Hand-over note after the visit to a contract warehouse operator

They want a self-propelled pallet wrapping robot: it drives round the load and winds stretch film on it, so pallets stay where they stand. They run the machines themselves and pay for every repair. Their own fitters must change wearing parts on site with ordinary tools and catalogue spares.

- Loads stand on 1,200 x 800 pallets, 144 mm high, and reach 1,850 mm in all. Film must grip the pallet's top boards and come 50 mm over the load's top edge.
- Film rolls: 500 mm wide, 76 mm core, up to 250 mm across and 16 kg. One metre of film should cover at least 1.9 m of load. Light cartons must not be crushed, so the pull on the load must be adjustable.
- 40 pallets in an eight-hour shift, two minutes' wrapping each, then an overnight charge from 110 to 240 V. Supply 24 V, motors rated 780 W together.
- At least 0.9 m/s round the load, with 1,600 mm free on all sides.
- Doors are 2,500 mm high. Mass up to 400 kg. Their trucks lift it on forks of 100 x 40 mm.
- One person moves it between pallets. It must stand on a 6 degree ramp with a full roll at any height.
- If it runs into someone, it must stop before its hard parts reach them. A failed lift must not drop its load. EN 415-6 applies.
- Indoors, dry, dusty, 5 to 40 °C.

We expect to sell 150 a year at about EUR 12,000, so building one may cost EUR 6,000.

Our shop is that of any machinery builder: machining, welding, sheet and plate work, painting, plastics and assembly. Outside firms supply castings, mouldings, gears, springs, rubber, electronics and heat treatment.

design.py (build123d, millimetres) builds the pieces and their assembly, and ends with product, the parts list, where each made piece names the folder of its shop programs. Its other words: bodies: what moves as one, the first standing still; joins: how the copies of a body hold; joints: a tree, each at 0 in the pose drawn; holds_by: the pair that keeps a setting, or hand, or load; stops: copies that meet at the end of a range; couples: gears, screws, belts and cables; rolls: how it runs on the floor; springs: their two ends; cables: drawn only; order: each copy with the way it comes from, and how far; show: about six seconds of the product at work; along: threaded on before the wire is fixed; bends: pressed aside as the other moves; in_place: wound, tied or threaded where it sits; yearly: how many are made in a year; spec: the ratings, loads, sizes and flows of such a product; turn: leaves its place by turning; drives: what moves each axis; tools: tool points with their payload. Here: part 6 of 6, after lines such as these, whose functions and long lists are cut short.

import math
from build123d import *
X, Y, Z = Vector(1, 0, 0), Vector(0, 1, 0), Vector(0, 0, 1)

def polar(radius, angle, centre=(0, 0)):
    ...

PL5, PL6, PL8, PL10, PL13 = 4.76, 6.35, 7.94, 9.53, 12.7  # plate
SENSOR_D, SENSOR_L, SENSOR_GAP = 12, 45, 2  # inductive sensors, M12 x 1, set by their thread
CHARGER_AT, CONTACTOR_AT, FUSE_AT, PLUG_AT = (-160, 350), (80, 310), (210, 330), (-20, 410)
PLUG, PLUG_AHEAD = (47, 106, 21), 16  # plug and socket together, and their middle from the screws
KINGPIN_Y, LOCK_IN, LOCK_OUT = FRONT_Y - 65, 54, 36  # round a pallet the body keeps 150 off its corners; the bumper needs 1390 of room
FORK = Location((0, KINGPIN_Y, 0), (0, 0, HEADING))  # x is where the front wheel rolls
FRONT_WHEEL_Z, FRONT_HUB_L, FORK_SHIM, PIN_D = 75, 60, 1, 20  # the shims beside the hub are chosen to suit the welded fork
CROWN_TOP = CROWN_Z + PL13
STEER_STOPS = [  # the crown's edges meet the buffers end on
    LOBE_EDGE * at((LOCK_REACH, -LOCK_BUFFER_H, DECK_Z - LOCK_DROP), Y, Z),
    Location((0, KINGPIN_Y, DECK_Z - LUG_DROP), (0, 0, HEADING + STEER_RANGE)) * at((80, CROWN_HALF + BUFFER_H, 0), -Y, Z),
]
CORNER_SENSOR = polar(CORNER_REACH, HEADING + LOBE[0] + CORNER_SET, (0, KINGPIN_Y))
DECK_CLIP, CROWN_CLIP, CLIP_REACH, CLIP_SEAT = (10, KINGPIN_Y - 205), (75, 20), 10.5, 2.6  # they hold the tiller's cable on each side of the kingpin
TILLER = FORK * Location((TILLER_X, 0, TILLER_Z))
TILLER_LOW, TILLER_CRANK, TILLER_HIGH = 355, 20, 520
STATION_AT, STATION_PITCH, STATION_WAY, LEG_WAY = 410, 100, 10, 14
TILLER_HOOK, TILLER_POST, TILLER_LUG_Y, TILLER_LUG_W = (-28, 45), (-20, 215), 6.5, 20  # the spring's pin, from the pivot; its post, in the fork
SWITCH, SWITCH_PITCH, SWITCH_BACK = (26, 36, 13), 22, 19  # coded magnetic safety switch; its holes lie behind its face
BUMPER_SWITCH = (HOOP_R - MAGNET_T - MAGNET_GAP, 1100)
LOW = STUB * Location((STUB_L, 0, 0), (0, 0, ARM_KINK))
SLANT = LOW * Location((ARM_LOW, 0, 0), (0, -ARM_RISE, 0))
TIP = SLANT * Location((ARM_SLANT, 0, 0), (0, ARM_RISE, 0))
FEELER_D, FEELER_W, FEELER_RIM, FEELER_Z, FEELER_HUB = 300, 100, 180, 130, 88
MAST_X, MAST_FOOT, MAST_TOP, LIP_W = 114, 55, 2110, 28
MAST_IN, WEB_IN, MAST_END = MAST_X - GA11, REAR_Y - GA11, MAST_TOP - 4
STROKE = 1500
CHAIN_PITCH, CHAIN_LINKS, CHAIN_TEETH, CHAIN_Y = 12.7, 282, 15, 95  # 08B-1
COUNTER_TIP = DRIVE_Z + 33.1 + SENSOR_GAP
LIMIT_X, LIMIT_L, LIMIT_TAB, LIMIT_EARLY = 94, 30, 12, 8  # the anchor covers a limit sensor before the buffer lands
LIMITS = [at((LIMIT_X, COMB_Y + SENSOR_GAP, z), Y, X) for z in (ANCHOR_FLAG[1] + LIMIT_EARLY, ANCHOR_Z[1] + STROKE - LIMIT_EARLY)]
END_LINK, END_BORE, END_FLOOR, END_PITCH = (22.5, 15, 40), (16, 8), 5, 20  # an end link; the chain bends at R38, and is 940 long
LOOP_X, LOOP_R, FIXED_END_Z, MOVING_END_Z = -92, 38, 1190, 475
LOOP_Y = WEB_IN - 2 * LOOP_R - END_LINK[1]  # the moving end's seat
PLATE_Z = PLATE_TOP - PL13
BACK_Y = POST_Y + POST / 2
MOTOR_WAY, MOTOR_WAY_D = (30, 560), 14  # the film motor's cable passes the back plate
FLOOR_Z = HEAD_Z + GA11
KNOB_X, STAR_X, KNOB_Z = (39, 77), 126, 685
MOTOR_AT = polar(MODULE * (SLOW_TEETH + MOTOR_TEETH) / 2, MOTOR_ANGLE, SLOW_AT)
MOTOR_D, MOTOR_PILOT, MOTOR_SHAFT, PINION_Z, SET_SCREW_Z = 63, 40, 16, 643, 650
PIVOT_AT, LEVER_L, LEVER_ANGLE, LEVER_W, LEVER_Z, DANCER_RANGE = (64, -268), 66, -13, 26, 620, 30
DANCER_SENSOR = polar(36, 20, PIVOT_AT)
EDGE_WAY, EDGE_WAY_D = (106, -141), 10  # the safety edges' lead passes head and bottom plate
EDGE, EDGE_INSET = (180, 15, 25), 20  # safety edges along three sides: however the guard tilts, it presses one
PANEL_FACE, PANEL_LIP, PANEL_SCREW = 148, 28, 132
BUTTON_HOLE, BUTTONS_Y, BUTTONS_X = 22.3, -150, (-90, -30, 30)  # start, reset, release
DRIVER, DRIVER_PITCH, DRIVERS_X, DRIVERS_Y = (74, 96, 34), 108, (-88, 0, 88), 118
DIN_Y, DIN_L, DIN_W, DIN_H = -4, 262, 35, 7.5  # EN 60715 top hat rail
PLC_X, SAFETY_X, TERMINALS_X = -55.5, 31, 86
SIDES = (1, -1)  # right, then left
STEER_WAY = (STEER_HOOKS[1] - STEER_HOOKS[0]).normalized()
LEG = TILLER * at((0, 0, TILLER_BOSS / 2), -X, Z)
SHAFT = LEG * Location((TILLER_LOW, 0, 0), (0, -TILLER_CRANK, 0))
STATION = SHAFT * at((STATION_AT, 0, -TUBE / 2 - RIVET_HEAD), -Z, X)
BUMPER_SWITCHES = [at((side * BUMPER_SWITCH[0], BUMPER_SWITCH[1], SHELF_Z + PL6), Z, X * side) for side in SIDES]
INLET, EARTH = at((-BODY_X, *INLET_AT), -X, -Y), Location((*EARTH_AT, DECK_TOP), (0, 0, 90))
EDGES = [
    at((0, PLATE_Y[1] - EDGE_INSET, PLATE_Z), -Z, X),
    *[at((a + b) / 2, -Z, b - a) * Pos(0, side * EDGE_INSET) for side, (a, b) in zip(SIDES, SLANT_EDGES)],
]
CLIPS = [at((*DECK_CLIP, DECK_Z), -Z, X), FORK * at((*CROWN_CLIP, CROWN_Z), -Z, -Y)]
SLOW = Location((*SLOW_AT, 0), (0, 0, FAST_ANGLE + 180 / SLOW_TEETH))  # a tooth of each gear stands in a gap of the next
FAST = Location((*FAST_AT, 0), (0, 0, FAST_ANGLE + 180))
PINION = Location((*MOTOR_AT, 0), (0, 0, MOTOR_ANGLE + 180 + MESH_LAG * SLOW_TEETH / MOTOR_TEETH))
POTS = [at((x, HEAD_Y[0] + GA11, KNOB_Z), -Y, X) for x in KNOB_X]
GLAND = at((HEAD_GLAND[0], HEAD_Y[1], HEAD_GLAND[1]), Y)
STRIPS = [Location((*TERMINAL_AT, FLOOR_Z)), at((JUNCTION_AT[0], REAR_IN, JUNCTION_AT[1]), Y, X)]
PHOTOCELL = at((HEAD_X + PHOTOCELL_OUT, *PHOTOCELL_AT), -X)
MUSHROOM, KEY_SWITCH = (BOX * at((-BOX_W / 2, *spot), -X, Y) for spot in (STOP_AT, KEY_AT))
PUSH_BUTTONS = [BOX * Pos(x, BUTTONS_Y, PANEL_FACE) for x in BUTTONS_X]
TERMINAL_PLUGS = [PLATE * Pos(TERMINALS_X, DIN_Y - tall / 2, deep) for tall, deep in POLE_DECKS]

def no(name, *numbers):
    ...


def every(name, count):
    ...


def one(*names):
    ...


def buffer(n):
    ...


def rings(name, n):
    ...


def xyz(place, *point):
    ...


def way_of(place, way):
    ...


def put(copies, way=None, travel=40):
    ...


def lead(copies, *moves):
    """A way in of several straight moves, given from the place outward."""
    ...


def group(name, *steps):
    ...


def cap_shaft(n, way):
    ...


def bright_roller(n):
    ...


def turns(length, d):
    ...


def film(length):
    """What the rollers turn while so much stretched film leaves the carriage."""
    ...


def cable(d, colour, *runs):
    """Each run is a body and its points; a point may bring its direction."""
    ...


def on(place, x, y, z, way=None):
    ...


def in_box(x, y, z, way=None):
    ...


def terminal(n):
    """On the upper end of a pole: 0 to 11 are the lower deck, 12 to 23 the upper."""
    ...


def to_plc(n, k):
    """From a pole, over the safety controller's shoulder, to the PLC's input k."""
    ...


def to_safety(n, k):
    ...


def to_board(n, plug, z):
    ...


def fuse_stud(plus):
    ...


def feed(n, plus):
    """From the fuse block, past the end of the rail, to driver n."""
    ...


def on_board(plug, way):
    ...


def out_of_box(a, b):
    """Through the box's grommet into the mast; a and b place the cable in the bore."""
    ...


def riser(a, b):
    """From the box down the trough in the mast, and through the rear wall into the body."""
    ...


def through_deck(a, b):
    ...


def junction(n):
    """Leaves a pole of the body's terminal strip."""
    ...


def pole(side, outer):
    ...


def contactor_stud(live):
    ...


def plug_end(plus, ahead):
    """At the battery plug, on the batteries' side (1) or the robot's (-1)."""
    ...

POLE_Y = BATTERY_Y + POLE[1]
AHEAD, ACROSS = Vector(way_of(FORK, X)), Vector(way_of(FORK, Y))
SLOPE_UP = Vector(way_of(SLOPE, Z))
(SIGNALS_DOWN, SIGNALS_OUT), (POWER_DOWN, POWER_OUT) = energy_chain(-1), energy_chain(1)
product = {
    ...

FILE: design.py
    # Rails: 24 V from two 12 V 130 Ah batteries in series, through the 120 A plug and the 60 A fuse (10 mm2). The minus is never switched.
    #   Drives: 24 V, 44 A, 98 A peak; the contactor breaks the plus; 2 x 10 mm2 to the studs of the 100 A fuse block in the box.
    #   Controls: 24 V, 5 A, from the 7.5 A fuse ahead of the contactor, by the key switch and the board's fuse; 0 V from the fuse block's minus bus.
    #   Charging: 110-240 V, 4 A, from the fused inlet to the charger; 24 V, 15 A, from the charger to the plug. The body has its own earth lead.
    # Traction motor, 21 A, 48 A peak: driver 3, fuse 30 A, 2 x 6 mm2. Its ramp is 0.5 m/s2, and reverse is 0.25 m/s; the robot would rear at 1.7 m/s2.
    # Lift motor, 11 A, 22 A peak: driver 2.  Film motor, 12 A, 28 A peak: driver 1, by the energy chain. Each has a 20 A fuse and 2 x 2.5 mm2, without a terminal between.
    # Body cable, 12 x 1 mm2, from the body's strip to the lower deck: 0 controls' feed, 1 coils' plus, 2 brake (0.5 A), 3 contactor (0.6 A),
    #   4 and 5 sensors' 24 V and 0 V, 6 corner sensor, 7 and 8 tiller buttons, 9 charger's interlock.
    # Carriage cable, 10 x 0.25 mm2, shielded, from the head's strip to the upper deck: 12 and 13 bridged to 4 and 5, 14 the PLC's 10 V,
    #   15 photocell, 16 dancer sensor, 17 and 18 potentiometers, 19 and 20 safety edges, 21 shield.
    # Limit sensors and tooth counter: PLC inputs, a cable each.  Each bumper switch: a cable of four cores to the safety controller.
    # Stop button, bumper switches, safety edges and charger's interlock have their own inputs on the safety controller, which drops the drivers' enables, contactor and brake.
    # While the release button is held, it closes the contactor again and enables only creeping back (bumper) or up (safety edge); the stop button is never bypassed.
    # Outside a cycle or a held button no driver is enabled, so the rollers stand still while the film is threaded.
    # A cable of several cores is drawn whole up to its plug or strip
    "cables": [
        # batteries, charger and main switchgear
        cable(8, "black", ("frame", pole(1, -1), (0, POLE_Y - 15, 535), pole(-1, -1))),
        cable(8, "red", ("frame", pole(1, 1), (170, POLE_Y - 55, 500), (10, 570, 370), (-10, 515, 302), plug_end(1, 1))),
        cable(8, "black", ("frame", pole(-1, 1), (-170, POLE_Y - 55, 500), (-50, 570, 370), (-30, 515, 302), plug_end(-1, 1))),
        cable(8, "red", ("frame", plug_end(1, -1), (22, 342, 312), (70, 372, 325), (150, 372, 335), (210, 358, 322))),
        cable(8, "red", ("frame", (210, 302, 322), (150, 315, 360), contactor_stud(1))),
        cable(7, "black", ("frame", (-100, 400, 320, X), (-70, 392, 312), (PLUG_AT[0] - PLUG[0] / 2, 385, 296))),
        cable(7, "grey", ("frame", on(INLET, 7, 2, -32, -Z), on(INLET, 2, -2, -52, -Z), (-212, 315, 440), (-240, 305, 365), (-220, 305, 325, X))),
        cable(3, "green", ("frame", on(INLET, 0, 7, -32, -Z), on(INLET, -2, 5, -52, -Z), (-218, 345, 460), (-255, 340, 370), (-257, 330, 300), on(EARTH, 17.8, 0, 3, -X))),
        # from the box to the body
        cable(8, "red", ("frame", fuse_stud(1), in_box(68, -132, 86, -Y), *riser(0, 0), (10, 250, 500), (*contactor_stud(-1), -Z))),
        cable(8, "black", ("frame", fuse_stud(-1), in_box(96, -138, 88, -Y), *riser(11, -10), (-55, 255, 500), (-40, 305, 370), (*plug_end(-1, -1)[:3], Y))),
        cable(10, "grey", ("frame", in_box(DRIVERS_X[2] + 37, 85, 32, X), in_box(141, 40, 60, -Y), in_box(140, -70, 75, -Y), in_box(110, -135, 70), *riser(12, 1), (-20, 300, 520), (35, 450, 380), *through_deck(-10, 0), (10, 420, 205), (-10, 390, 170, -Z))),
        cable(7, "grey", ("frame", in_box(DRIVERS_X[1] + 20, 70, 42, -Y), in_box(55, 45, 34, X), in_box(137, 15, 38, -Y), in_box(135, -110, 48, -Y), in_box(100, -172, 45), *riser(0, -12), (60, 230, 530), (150, 203, 434, -Z))),
        cable(9, "grey", ("frame", on(TERMINAL_PLUGS[0], -20, -7, 0, Z), in_box(62, -110, 105, -Y), *riser(-11, 1), (-20, 205, 520), (0, 172, 500), on(STRIPS[1], -12, -7, 3.4, Y))),
        *[cable(5, "yellow", ("frame", in_box(SAFETY_X + 14 - 8 * n, DIN_Y - 42, 78, Z), in_box(54 - 4 * n, -110, 96 + 6 * n, -Y), *riser(*in_bore), (20 - 8 * n, 300, 470), (56 - 8 * n, 450, 380), *through_deck(*in_deck), *way,
                              (side * 272, 600, 180), (side * 278, 625, 90), (side * 264, 730, 46, Y), (side * 264, BUMPER_SWITCH[1] - 60, 46, Y), on(switch, -SWITCH[0] / 2, -side * SWITCH[1] / 2, 6, Y * side)))
          for n, (side, switch, in_bore, in_deck, way) in enumerate(zip(SIDES, BUMPER_SWITCHES, ((-8, -7), (0, 7)), ((10, -4), (-2, 12)), (((72, 480, 185), (120, 530, 172), (175, 575, 190)), ((0, 520, 215), (-170, 590, 205)))))],
        # from the body's strip
        cable(4, "black", ("frame", *junction(11), (112, 272, 400), (104, 270, 345), (100, 282, 325, Y))),
        cable(4, "red", ("frame", *junction(10), (150, 290, 400), (192, 330, 330), (192, 330, 305))),
        cable(4, "yellow", ("frame", *junction(0), (-50, 300, 380), (-100, 310, 325, -X))),
        cable(4, "black", ("frame", *junction(1), (-5, 500, 400), (0, KINGPIN_Y - 145, 340), (*CORNER_SENSOR, CROWN_TOP + SENSOR_GAP + SENSOR_L, -Z))),
        cable(4, "black", ("frame", *junction(4), (40, 430, 400), *through_deck(-2, -12), (-60, 420, 215), (-140, 390, 162, -Z))),
        cable(5, "black", ("frame", *junction(8), (58, 455, 400), *through_deck(8, 7), (45, 520, 250), (10, DECK_CLIP[1] - 50, 262), (*xyz(CLIPS[0], 0, 0, 3.7), Y), (0, KINGPIN_Y - 145, 225)),
              ("steering", on(FORK, -75, 12, 215, X), on(FORK, TILLER_POST[0], CROWN_CLIP[1], 235), on(CLIPS[1], 0, 0, 3.7, -Y), on(FORK, 120, 17, 215)),
              ("tiller", on(LEG, LEG_WAY, 0, 30, -Z), on(LEG, LEG_WAY, 0, 11, -Z), on(LEG, LEG_WAY + 22, 0, -8, X), on(LEG, TILLER_LOW - 20, 0, 0, X), on(SHAFT, 20, 0, 0, X), on(SHAFT, STATION_AT - 20, 0, 6, X), on(STATION, 0, 0, 0, Z))),
        # in the mast
        cable(4, "black", ("frame", in_box(PLC_X + 55, DIN_Y - 34, 62, Z), in_box(35, -110, 75), *out_of_box(-12, 10), (-70, 128, 1285), (-30, 138, 1270), (40, 138, 1230), (100, 135, 1100, -Z), (LIMIT_X, 140, 381, -Z), on(LIMITS[0], 0, 0, LIMIT_L, -Z))),
        cable(4, "black", ("frame", in_box(PLC_X + 47, DIN_Y - 34, 62, Z), in_box(40, -115, 82), *out_of_box(12, 11), (-85, 105, 1320), (-40, 138, 1400), (100, 135, 1600, Z), (LIMIT_X, 140, 1960, Z), on(LIMITS[1], 0, 0, LIMIT_L, -Z))),
        cable(4, "black", ("frame", in_box(PLC_X + 39, DIN_Y - 34, 62, Z), in_box(28, -120, 70), *riser(-14, -7)[:-2], (-48, 118, 490), (-14, 108, 462), (0, CHAIN_Y, COUNTER_TIP + SENSOR_L, -Z))),
        cable(END_LINK[1], "black", ("frame", (LOOP_X, WEB_IN - END_LINK[1] / 2, FIXED_END_Z - END_LINK[2] / 2, -Z)), ("carriage", (LOOP_X, LOOP_Y + END_LINK[1] / 2, MOVING_END_Z - END_LINK[2] / 2, Z))),
        cable(7, "grey", ("frame", on(TERMINAL_PLUGS[1], -8, -7, 0, Z), in_box(76, -100, 112, -Y), *SIGNALS_DOWN),
              ("carriage", *SIGNALS_OUT, (20, -40, 610, Z), on(GLAND, 0, 0, 30, -Z), on(GLAND, 0, 0, -10, -Z), on(STRIPS[0], -20, 4.2, 11.5, -Z))),
        cable(7, "black", ("frame", in_box(DRIVERS_X[0] + 20, 70, 42, -Y), in_box(-30, 50, 27, X), in_box(95, 49, 26, X), in_box(127, 10, 30, -Y), in_box(126, -100, 42, -Y), in_box(104, -146, 52), *POWER_DOWN),
              ("carriage", *POWER_OUT, (MOTOR_WAY[0], BACK_Y + 20, MOTOR_WAY[1], -Y), (MOTOR_WAY[0], BACK_Y - PL5, MOTOR_WAY[1], -Y), (*polar(MOTOR_D / 2 - 0.5, 25, MOTOR_AT), MOTOR_WAY[1]))),
        # in the head
        cable(3, "black", ("carriage", on(STRIPS[0], 28, 0, 13, Z), (103, -151, 664), (*EDGE_WAY, FLOOR_Z + 4, -Z), (*EDGE_WAY, PLATE_Z + 1, -Z), on(EDGES[0], EDGE[0] / 2, 2, 8, -X))),
        *[cable(3, "black", ("carriage", on(EDGES[0], side * EDGE[0] / 2, -3, 5, X * side), (side * 150, -160, PLATE_Z - 5), (side * 158, -290, PLATE_Z - 5), on(edge, -EDGE[0] / 2, 0, 5, X))) for side, edge in zip(SIDES, EDGES[1:])],
        cable(4, "black", ("carriage", on(STRIPS[0], 20, 0, 13, Z), (90, -138, 668), on(PHOTOCELL, 0, 0, 55, -Z))),
        cable(4, "black", ("carriage", on(STRIPS[0], 12, -4.2, 11.5, Z), (86, -182, 665, -Y), (94, -222, 659), (DANCER_SENSOR[0], DANCER_SENSOR[1] + SENSOR_D / 2, 656, -Y))),
        *[cable(3, "grey", ("carriage", on(STRIPS[0], x, -4.2, 11.5, Z), (x + 74, -180, 662, -Y), (x + 88, -245, 645), (x + 72, -287, z), (knob + 14, -290, z), on(pot, 0, -17, -3.5, Y))) for x, z, knob, pot in zip((36, 44), (650, 656), KNOB_X, POTS)],
        # in the box: supplies
        *[feed(n, plus) for n in range(3) for plus in SIDES],
        cable(3, "red", ("frame", terminal(0), in_box(60, -10, 84, -Y), in_box(40, -80, 90), in_box(-60, -135, 74), on(KEY_SWITCH, 6, 0, -40, Z))),
        cable(3, "red", ("frame", on_board("supply", Z), in_box(-85, -140, 80), on(KEY_SWITCH, 0, 0, -40, Z))),
        cable(3, "black", ("frame", fuse_stud(-1), in_box(70, -92, 78), in_box(-50, -104, 72), on_board("supply", -Z))),
        cable(4, "red", ("frame", in_box(PLC_X - 40, DIN_Y - 34, 62, Z), in_box(-72, -78, 86), on_board("controls", -Z))),
        cable(4, "red", ("frame", in_box(SAFETY_X - 18, DIN_Y - 42, 78, Z), in_box(-25, -90, 92), on_board("controls", -Z))),
        *[to_board(n, plug, 86 + 2.5 * n) for n, plug in enumerate(("brake", "brake", "contactor", "controls", "controls"), 1)],
        # in the box: signals
        *[to_plc(n, k) for k, n in enumerate((6, 7, 8, 14, 15, 16, 17, 18))],
        *[cable(3, "grey", ("frame", in_box(PLC_X - 10 + x / 10, DIN_Y + 34, 62, Z), in_box((PLC_X + x) / 2 - 20, 60, 76), in_box(x - 28, 70, 30, Y))) for x in DRIVERS_X],
        cable(5, "grey", ("frame", in_box(PLC_X - 40, DIN_Y + 34, 62, Z), in_box(-85, 60, 95), in_box(-70, 75, PANEL_FACE - 30, Z))),
        cable(5, "grey", ("frame", in_box(PLC_X - 20, DIN_Y - 34, 62, Z), in_box(-30, -58, 84), on_board("PLC", -Z))),
        cable(4, "grey", ("frame", in_box(PLC_X - 50, DIN_Y - 34, 62, Z), in_box(-110, -100, 78), on(PUSH_BUTTONS[0], -10, 14, -52, Z))),
        # in the box: the stop circuit
        *[to_safety(n, k) for k, n in enumerate((9, 19, 20))],
        cable(5, "yellow", ("frame", in_box(SAFETY_X - 18, DIN_Y + 30, 78, Z), in_box(-20, 80, 108), on(MUSHROOM, 5, 14, -47, Z))),
        cable(4, "yellow", ("frame", in_box(SAFETY_X - 10, DIN_Y - 42, 78, Z), in_box(-10, -62, 100), on_board("safety", -Z))),
        *[cable(3, "yellow", ("frame", in_box(SAFETY_X + x / 20 - 8, DIN_Y + 48, 64, Y), in_box((SAFETY_X + x) / 2, 62, 66), in_box(x + 30, 70, 30, Y))) for x in DRIVERS_X],
        *[cable(4, "yellow", ("frame", in_box(SAFETY_X + x / 5, DIN_Y - 48, 66, -Y), in_box(x - 5, -105, 70), on(button, -10, 14, -52, Z))) for x, button in zip(BUTTONS_X[1:], PUSH_BUTTONS[1:])],
        cable(4, "grey", ("frame", in_box(SAFETY_X - 18, DIN_Y - 32, 78, Z), in_box(-8, -38, 94, -X), in_box(PLC_X + 28, DIN_Y - 34, 62, -Z))),
    ],
    "order": [
        # the welded body
        put("Deck-1"),
        put("Rear wall-1", -Y, 60),
        group("right side", put("Right side-1"), put(no("Bonnet nut", 4, 5, 6), -SLOPE_UP, 10)), put("@right side", X, 60),
        group("left side", put("Left side-1"), put(no("Bonnet nut", 1, 2, 3), -SLOPE_UP, 10)), put("@left side", -X, 60),
        put("Front wall-1", Y), group("top plate", put("Top plate-1"), put(every("Hinge nut", 4), -Z, 10)), put("@top plate", Z),
        put(every("Fork pocket", 2), -Z, 60), put("Apron-1", -Z, 60), put(every("Axle cheek", 2), -Z),
        put("Bumper hanger-1", X), put("Bumper hanger-2", -X), put(every("Switch shelf", 2), -Z),
        put(every("Battery tray", 2), Z, 400), put("Anchor lug-1", -Z), put(["Lock lug-1", "Stop lug-2"], -Z),
        group("draw eye", put("Draw eye-1"), put("Eye nut-1", -STEER_WAY, 180)), put("@draw eye", STEER_WAY, 190), lead("Eye nut-2", -STEER_WAY * 165, -Z * 200),
        # traction
        put(["Transaxle-1", *every("Half shaft", 2)], -Z, 160), put(every("Axle shim", 2), -Z, 110),
        put(no("Axle bolt", 1, 2), X), put(no("Axle bolt", 3, 4), -X),
        put(every("Wheel key", 2), Z, 10),
        *[step for n, way in ((1, X), (2, -X)) for step in (put(no("Rear wheel centre", n) + no("Rear tyre", n), way, 100), *cap_shaft(n, way))],
        # steering
        group("kingpin housing", put("Kingpin housing-1"), put(rings("Kingpin", 2), -Z, 60), put("Outer spacer-1", -Z, 45), put("Inner spacer-1", -Z, 45), put(rings("Kingpin", 1), -Z, 20)),
        put("@kingpin housing", Z, 300), put(every("Housing bolt", 4), Z),
        group("corner sensor", put("Counting sensor-1"), put("Sensor nut-1", -Z)), put("@corner sensor", Z), put("Sensor nut-6", -Z),
        put(one("Lock buffer stud", "Lock buffer rubber", "Lock buffer face"), way_of(STEER_STOPS[0], Z), 25), put("Buffer nut-5", way_of(STEER_STOPS[0], -Z), 15),
        put(buffer(2), way_of(STEER_STOPS[1], Z), 25), put("Buffer nut-2", way_of(STEER_STOPS[1], -Z), 15),
        group("fork", put("Fork crown-1"), put("Kingpin-1", Z), put(every("Fork cheek", 2), -Z), put("Tiller rest-1", ACROSS, 90), put("Spring post-1", ACROSS, 70), put("Spring post-2", -Z),
              put("Stop lug-1", -Z), put("Tiller stop-1", AHEAD), put(buffer(1), AHEAD, 25), put("Buffer nut-1", -AHEAD, 15),
              put("Cable clip-2", -Z), put("Clip screw-2", -Z),
              put(one("Front wheel centre", "Front wheel tread", "Front wheel bearings"), -Z, 120), put(every("Wheel shim", 2), -Z, 50), put("Fork pin-1", ACROSS, 90), *cap_shaft(4, ACROSS), *cap_shaft(5, -ACROSS)),
        put("@fork", -Z, 100), *cap_shaft(3, Z),
        put("Steering spring-1", -Z, 60), put("Cable clip-1", -Z), put("Clip screw-1", -Z),
        group("tiller", put("Tiller boss-1"), put("Tiller leg-1", Z), put("Tiller shaft-1", Z), put("Handlebar-1", ACROSS, 200), put("Tube cap-1", way_of(SHAFT, X)),
              put("Tiller lug-1", -AHEAD), put("Hook pin-1", -ACROSS), put("Tiller grommet-1", -AHEAD), put("Tiller bush-1", ACROSS), put("Tiller bush-2", -ACROSS), put("Grip-1", ACROSS, 120), put("Grip-2", -ACROSS, 120),
              put(every("Station nut", 2), way_of(STATION, Z)), put("Button station-1", way_of(STATION, Z)), put(every("Station screw", 2), way_of(STATION, Z))),
        {**lead("@tiller", Z * 35, AHEAD * 300), "turn": {"at": list(TILLER.position), "axis": list(ACROSS), "angle": 45}},
        put("Fork pin-2", ACROSS, 90), *cap_shaft(6, ACROSS), *cap_shaft(7, -ACROSS), lead("Tiller spring-1", -ACROSS * 10, -Z * 15),
        # feeler
        group("feeler arm", put("Arm flange-1"), put("Arm stub-1", -ACROSS), put("Arm low tube-1", way_of(LOW, X)), put("Arm slant tube-1", way_of(SLANT, X)), put("Arm tip tube-1", way_of(TIP, X)),
              put("Crush sleeve-1", way_of(TIP, X), 50), put("Tube cap-2", way_of(TIP, X))),
        put("@feeler arm", -ACROSS, 30), put(every("Arm bolt", 4), -ACROSS, 25),
        group("feeler wheel", put("Feeler axle-1"), put(one("Feeler tyre", "Feeler rim", "Feeler bearings"), Z, 320), put("Hub nut-1", Z, 230), put("Height nut-2", Z, 180)),
        put("@feeler wheel", -Z, 160), put("Height nut-1", Z, 130),
        # bumper
        put(every("Bumper switch", 2), Z, 20), put(every("Switch screw", 4), Z, 25),
        put("Bumper hoop-1", -Z, 90), put("Bumper plate-1", X), put("Bumper plate-2", -X), put(no("Bumper bolt", 1, 2, 3, 4), X), put(no("Bumper bolt", 5, 6, 7, 8), -X),
        put("Switch magnet-1", Z, 70), put("Switch magnet-2", Z, 70), put(no("Magnet screw", 1, 2), X), put(no("Magnet screw", 3, 4), -X),
        # mast and lift
        group("mast", put("Mast body-1"), put(every("Strip nut", 8) + no("Cap nut", 1, 2), Y, 10), put(no("Cap nut", 3, 4), -Y, 10), put(every("Box nut", 4), X, 10),
              put("Mast foot-1", -Z), put(every("Guide rail", 2), Z, 2100), put("Counter tab-1", -Y, 160), put(every("Limit tab", 2), -X), put("Draw lug-1", Z),
              put("Mast doubler-1", Y), put("Catch rack-1", -X), put("Loom trough-1", -Y, 160), put("End link-1", -Y), put(no("End link screw", 1, 2), Y), put(every("Skid", 2), -Z), put(every("Skid washer", 2), -Z), put(every("Skid screw", 2), -Z),
              put(every("Guard post", 3), -Y, 160), put(no("Post screw", 4, 5, 6), Y, 20),
              put("Counting sensor-2", Z, 30), put("Sensor nut-2", Z, 30), lead(every("Limit sensor", 2), -Y * 25, -X * 60, -Y * 110), put(no("Sensor nut", 4, 5), -Y, 20)),
        put("@mast", -Y), lead(every("Mast bolt", 6), Y * 330, Z * 400), put(every("Mast nut", 6), -Y, 25),
        put("Mast grommet-1", Y, 700), put("Deck grommet-1", Z, 400),
        lead(no("Terminal strip", 2) + no("Terminal tubes", 2) + no("Terminal screws", 2), Y * 330, Z * 200), lead(no("Strip screw", 3, 4), Y * 330, Z * 200),
        lead(one("Lift motor", "Lift shaft"), Y * 370, Z * 400), put(every("Gearbox bolt", 4), -Y, 30),
        put("Lift key-1", X, 10), put("Lift sprocket-1", -Y), *cap_shaft(8, -Y),
        group("trolley", put("Trolley plate-1"), put("Trolley tongue-1", -Y), put("Chain anchor-1", Y), put("Link bracket-1", Y), put("Hook pin-3", -Y), put("Trolley grommet-1", Y),
              put("End link-2", Y), put(no("End link screw", 3, 4), -Y), put(buffer(3), -Z), put(buffer(4), Z), put("Buffer nut-3", Z, 20), put("Buffer nut-4", -Z, 20),
              put(every("Guide stud", 4), Y), put(every("Stud screw", 4), -Y),
              *[step for n in (1, 2, 3, 4) for step in (group(f"guide wheel {n}", put(no("Guide wheel", n)), put(rings("Guide", 2 * n - 1), -Y, 15), put(rings("Guide", 2 * n), Y, 15)), put(f"@guide wheel {n}", Y))],
              put(every("Guide washer", 4), Y), put(every("Guide screw", 4), Y)),
        put("@trolley", Z, 2100), lead("Chain comb-1", Y * 15, Z * 1700),
        put("Idler stud-1", -Y, 160), put("Stud bolt-1", Y),
        put(one("Idler sprocket", "Idler race"), -Y), put("Idler washer-1", -Y), put("Idler nut-1", -Y),
        {"put": ["Lift chain-1"], "in_place": "threaded"},
        group("pawl", put("Catch pawl-1"), put("Hook pin-2", -Y)), put("@pawl", Y, 10), lead("Chain keeper-1", Y * 20, Z * 1700),
        put(every("Catch sleeve", 2), -Y, 40), put(every("Comb bolt", 2), -Y, 40), lead(every("Comb nut", 2), Y * 16, -X * 30, Z * 1700), put("Catch spring-1", -Y, 12),
        lead("Chain guard-1", -Y * 3, Z * 2000), put(no("Post screw", 1, 2, 3), -Y, 20),
        put("Draw bolt-1", Z, 90), put("Mast cap-1", Z), put(no("Cap bolt", 1, 2), -Y), put(no("Cap bolt", 3, 4), Y),
        put(every("Cover strip", 2), -Y, 100), put(every("Strip bolt", 8), -Y),
        # carriage
        group("head", put("Head-1"), put(no("Cover nut", 1, 2), -X, 10), put(no("Cover nut", 3, 4), X, 10), put(every("Carrier nut", 6), -Z, 10),
              lead(every("Potentiometer", 2) + every("Potentiometer shaft", 2), Y * 22, Z * 80), put(every("Potentiometer nut", 2), -Y), put(every("Control knob", 2) + every("Knob mark", 2), -Y),
              group("dancer housing", put("Dancer housing-1"), put(rings("Dancer", 1), -Z), put("Dancer sleeve-1", Z, 60), put(rings("Dancer", 2), Z)),
              lead("@dancer housing", Y * 15, Z * 100), put(every("Housing screw", 3), -Z), put("Roller foot-4", -Z), put("Stop screw-1", -Z), put("Stop nut-1", Z, 100),
              put(one("Film motor", "Film motor shaft"), -Z, 60), put(every("Motor screw", 4), Z, 100),
              put("Dancer sensor-1", Z, 100), put("Sensor nut-3", Z, 100), put("Head grommet-1", Z, 100),
              put(one("Terminal strip", "Terminal tubes", "Terminal screws"), Z, 100), put(no("Strip screw", 1, 2), Z, 100),
              put(one("Gland body", "Gland seal", "Gland dome"), Y), put("Gland nut-1", -Y, 15)),
        group("carriage",
              put("Bottom plate-1"), put(every("Carriage post", 2), Z), put(every("Post cap", 2), Z), put("Back plate-1", Y), put("Carriage lug-1", Y), put("Cable shield-1", -Y, 60),
              put("Dancer pivot-1", Z), put(every("Post dowel", 2), Z), put("Plate grommet-1", -Z), put("Motor grommet-1", Y), put(every("Safety edge", 3), -Z),
              put(every("Stretch stub", 2), Z), put(every("Stub screw", 2), -Z),
              *[step for n in (1, 2) for step in (
                  group(f"stretch roller {n}", put(no("Stretch tube", n)), put(no("Stretch sleeve", n), -Z, 530), put(no("Stretch shaft", n), Z), put(rings("Stretch", n), -Z)),
                  put(f"@stretch roller {n}", Z, 600))],
              *[step for n in (1, 2, 3) for step in (
                  group(f"bright roller {n}", *bright_roller(n)), put(no("Roller foot", n), Z), put(f"@bright roller {n}", Z, 600), put(no("Rod screw", n), -Z), put(no("Roller collar", n), Z))],
              group("dancer", *bright_roller(4), put("Dancer collar-1", Z), put("Dancer lever-1", Z), put("Dancer shaft-1", Z), put("Lever screw-1", Z), put("Dancer foot-1", -Z), put("Dancer link-1", -Z), put("Link screw-1", -Z)),
              put("@dancer", Z, 600),
              put("@head", Z, 260), put(every("Head bolt", 2), Z, 100), put(no("Rod screw", 4, 5, 6), Z, 100),
              # the head passes loosely over the stretch shafts; their upper bearings and the carriers follow
              *[step for n in (1, 2) for step in (
                  put(rings("Stretch", n + 2), Z, 100), group(f"carrier {n}", put(no("Bearing carrier", n)), put(no("Carrier dowel", 2 * n - 1, 2 * n), -Z)), put(f"@carrier {n}", Z, 100))],
              put(every("Carrier screw", 6), Z, 100),
              put("Roller key-1", way_of(SLOW, X), 8), put("Roller key-2", way_of(FAST, X), 8), put("Motor key-1", way_of(PINION, X), 8),
              group("motor gear", put("Motor gear-1"), put("Set screw-1", way_of(PINION, -X))), put("@motor gear", Z, 80),
              put("Fast gear-1", Z, 80), put("Slow gear-1", Z, 80), *cap_shaft(10, Z), *cap_shaft(11, Z),
              group("crank", put("Dancer crank-1"), put("Hook pin-4", -Z), put("Dancer spring-1", -Z, 20)),
              put("Spring anchor-1", Y, 40), put(one("Star knob", "Star knob bush"), -Y, 20),
              put("Dancer spacer-1", Z), put("@crank", Z), put("Crank bolt-1", Z),
              put("Photocell nut-2", Z, 60), put("Photocell-1", X, 60), put("Photocell nut-1", X),
              put("Head cover-1", Z), put(no("Cover screw", 1, 2), X), put(no("Cover screw", 3, 4), -X),
              put("Drag washer-1", Z), put("Spindle-1", Z), put("Spindle screw-1", -Z),
              group("core hub", put("Core hub-1"), put("Grip ring-1", Z, 160)), put("@core hub", Z, 170), put("Drag shim-1", Z), put("Drag spring-1", Z), *cap_shaft(9, Z),
              group("foot guard", put("Foot guard-1"), put(every("Guard standoff", 3), -Z), put(every("Guard washer", 3), Z)), put("@foot guard", -Z, 50),
              put(no("Guard screw", 1, 2), Z), lead("Guard screw-3", Z * 110, -X * 25, Y * 100)),
        put("@carriage", -Y, 80), put(every("Lug bolt", 3), X), put(every("Lug nut", 3), -X),
        # controls
        group("control box", put("Control box-1"), group("gear plate", put("Gear plate-1"), put(every("Plate nut", 10) + every("Board nut", 6), X, 10)), put("@gear plate", -X, 170),
              put(every("Motor driver", 3), -X, 170), put(every("Driver screw", 6), -X, 170), put("Fuse block-1", -X, 170), put(every("Block screw", 2), -X, 170),
              group("rail", put("DIN rail-1"), put(one("PLC", "Safety controller", "Rail terminals", "Terminal bars") + every("Terminal plug", 2), -X)),
              put("@rail", -X, 170), put(every("Rail screw", 2), -X, 170),
              put(every("Board spacer", 6), -X, 170), put("Interface board-1", -X, 170), put(every("Board screw", 6), -X, 170),
              put(one("Stop button body", "Stop button head"), Y), put("Stop button nut-1", -Y, 15), put("Stop button contacts-1", -Y, 10), put("Key switch-1", Y, 50), put("Key switch nut-1", -Y, 50)),
        put("@control box", -X), put(every("Box bolt", 4), -X, 170), put("Box grommet-1", -X, 170),
        group("panel", put("Control panel-1"), put(no("Panel nut", 1, 2), -Z, 10), put(no("Panel nut", 3, 4), Z, 10), put("Touch screen-1", -X), put("Screen clamp-1", X),
              put(every("Button barrel", 3) + every("Push button", 3), -X), put(every("Button nut", 3), X), put(every("Button contacts", 3), X)),
        put("@panel", -X, 80), put(no("Panel screw", 1, 2), Z), put(no("Panel screw", 3, 4), -Z),
        # supply, covers and film
        lead(one("Charger", "Contactor", "Main fuse", "Battery plug"), Z * 30, Y * 250, Z * 400), put(every("Deck screw", 6) + every("Plug screw", 2), Z, 400), put("Mains inlet-1", -X),
        put("Inlet boot-1", X, 30), put("Earth washer-1", Z), put(one("Earth terminal", "Earth sleeve"), Z), put("Earth screw-1", Z),
        put(every("Battery", 2), Z, 400), put(every("Tie rod", 2), Z, 300), put("Battery clamp-1", Z, 100), put(every("Tie nut", 2), Z),
        lead("Bonnet-1", SLOPE_UP * 40, -X * 600), put(every("Bonnet bolt", 6), SLOPE_UP),
        group("lid", put("Lid-1"), put(every("Lid nut", 4), Y, 10), put(no("Hinge base", 1) + no("Hinge flap", 1), -Y), put(no("Hinge base", 2) + no("Hinge flap", 2), -Y), put(every("Lid screw", 4), -Y)),
        put("@lid", Z), put(every("Hinge screw", 4), Z),
        put(one("Film core", "Film roll"), Z, 180),
    ],
    "show": [
        {"move": {"steering": LOCK_IN}, "seconds": 1},
        {"move": {"roll": 1200, "front wheel": turns(1200, 2 * FRONT_WHEEL_Z), "feeler wheel": -turns(1200, FEELER_D), "lift": STROKE, "dancer": 15, **film(1200)}, "seconds": 3, "steady": True},
        {"move": {"steering": 20, "lift": 500, "dancer": DANCER_RANGE, **film(1800)}, "seconds": 2},
    ],
    "spec": {"size": [None, None, MAST_TOP], "grams": 373000, "volts": 24, "watts": 780},
}
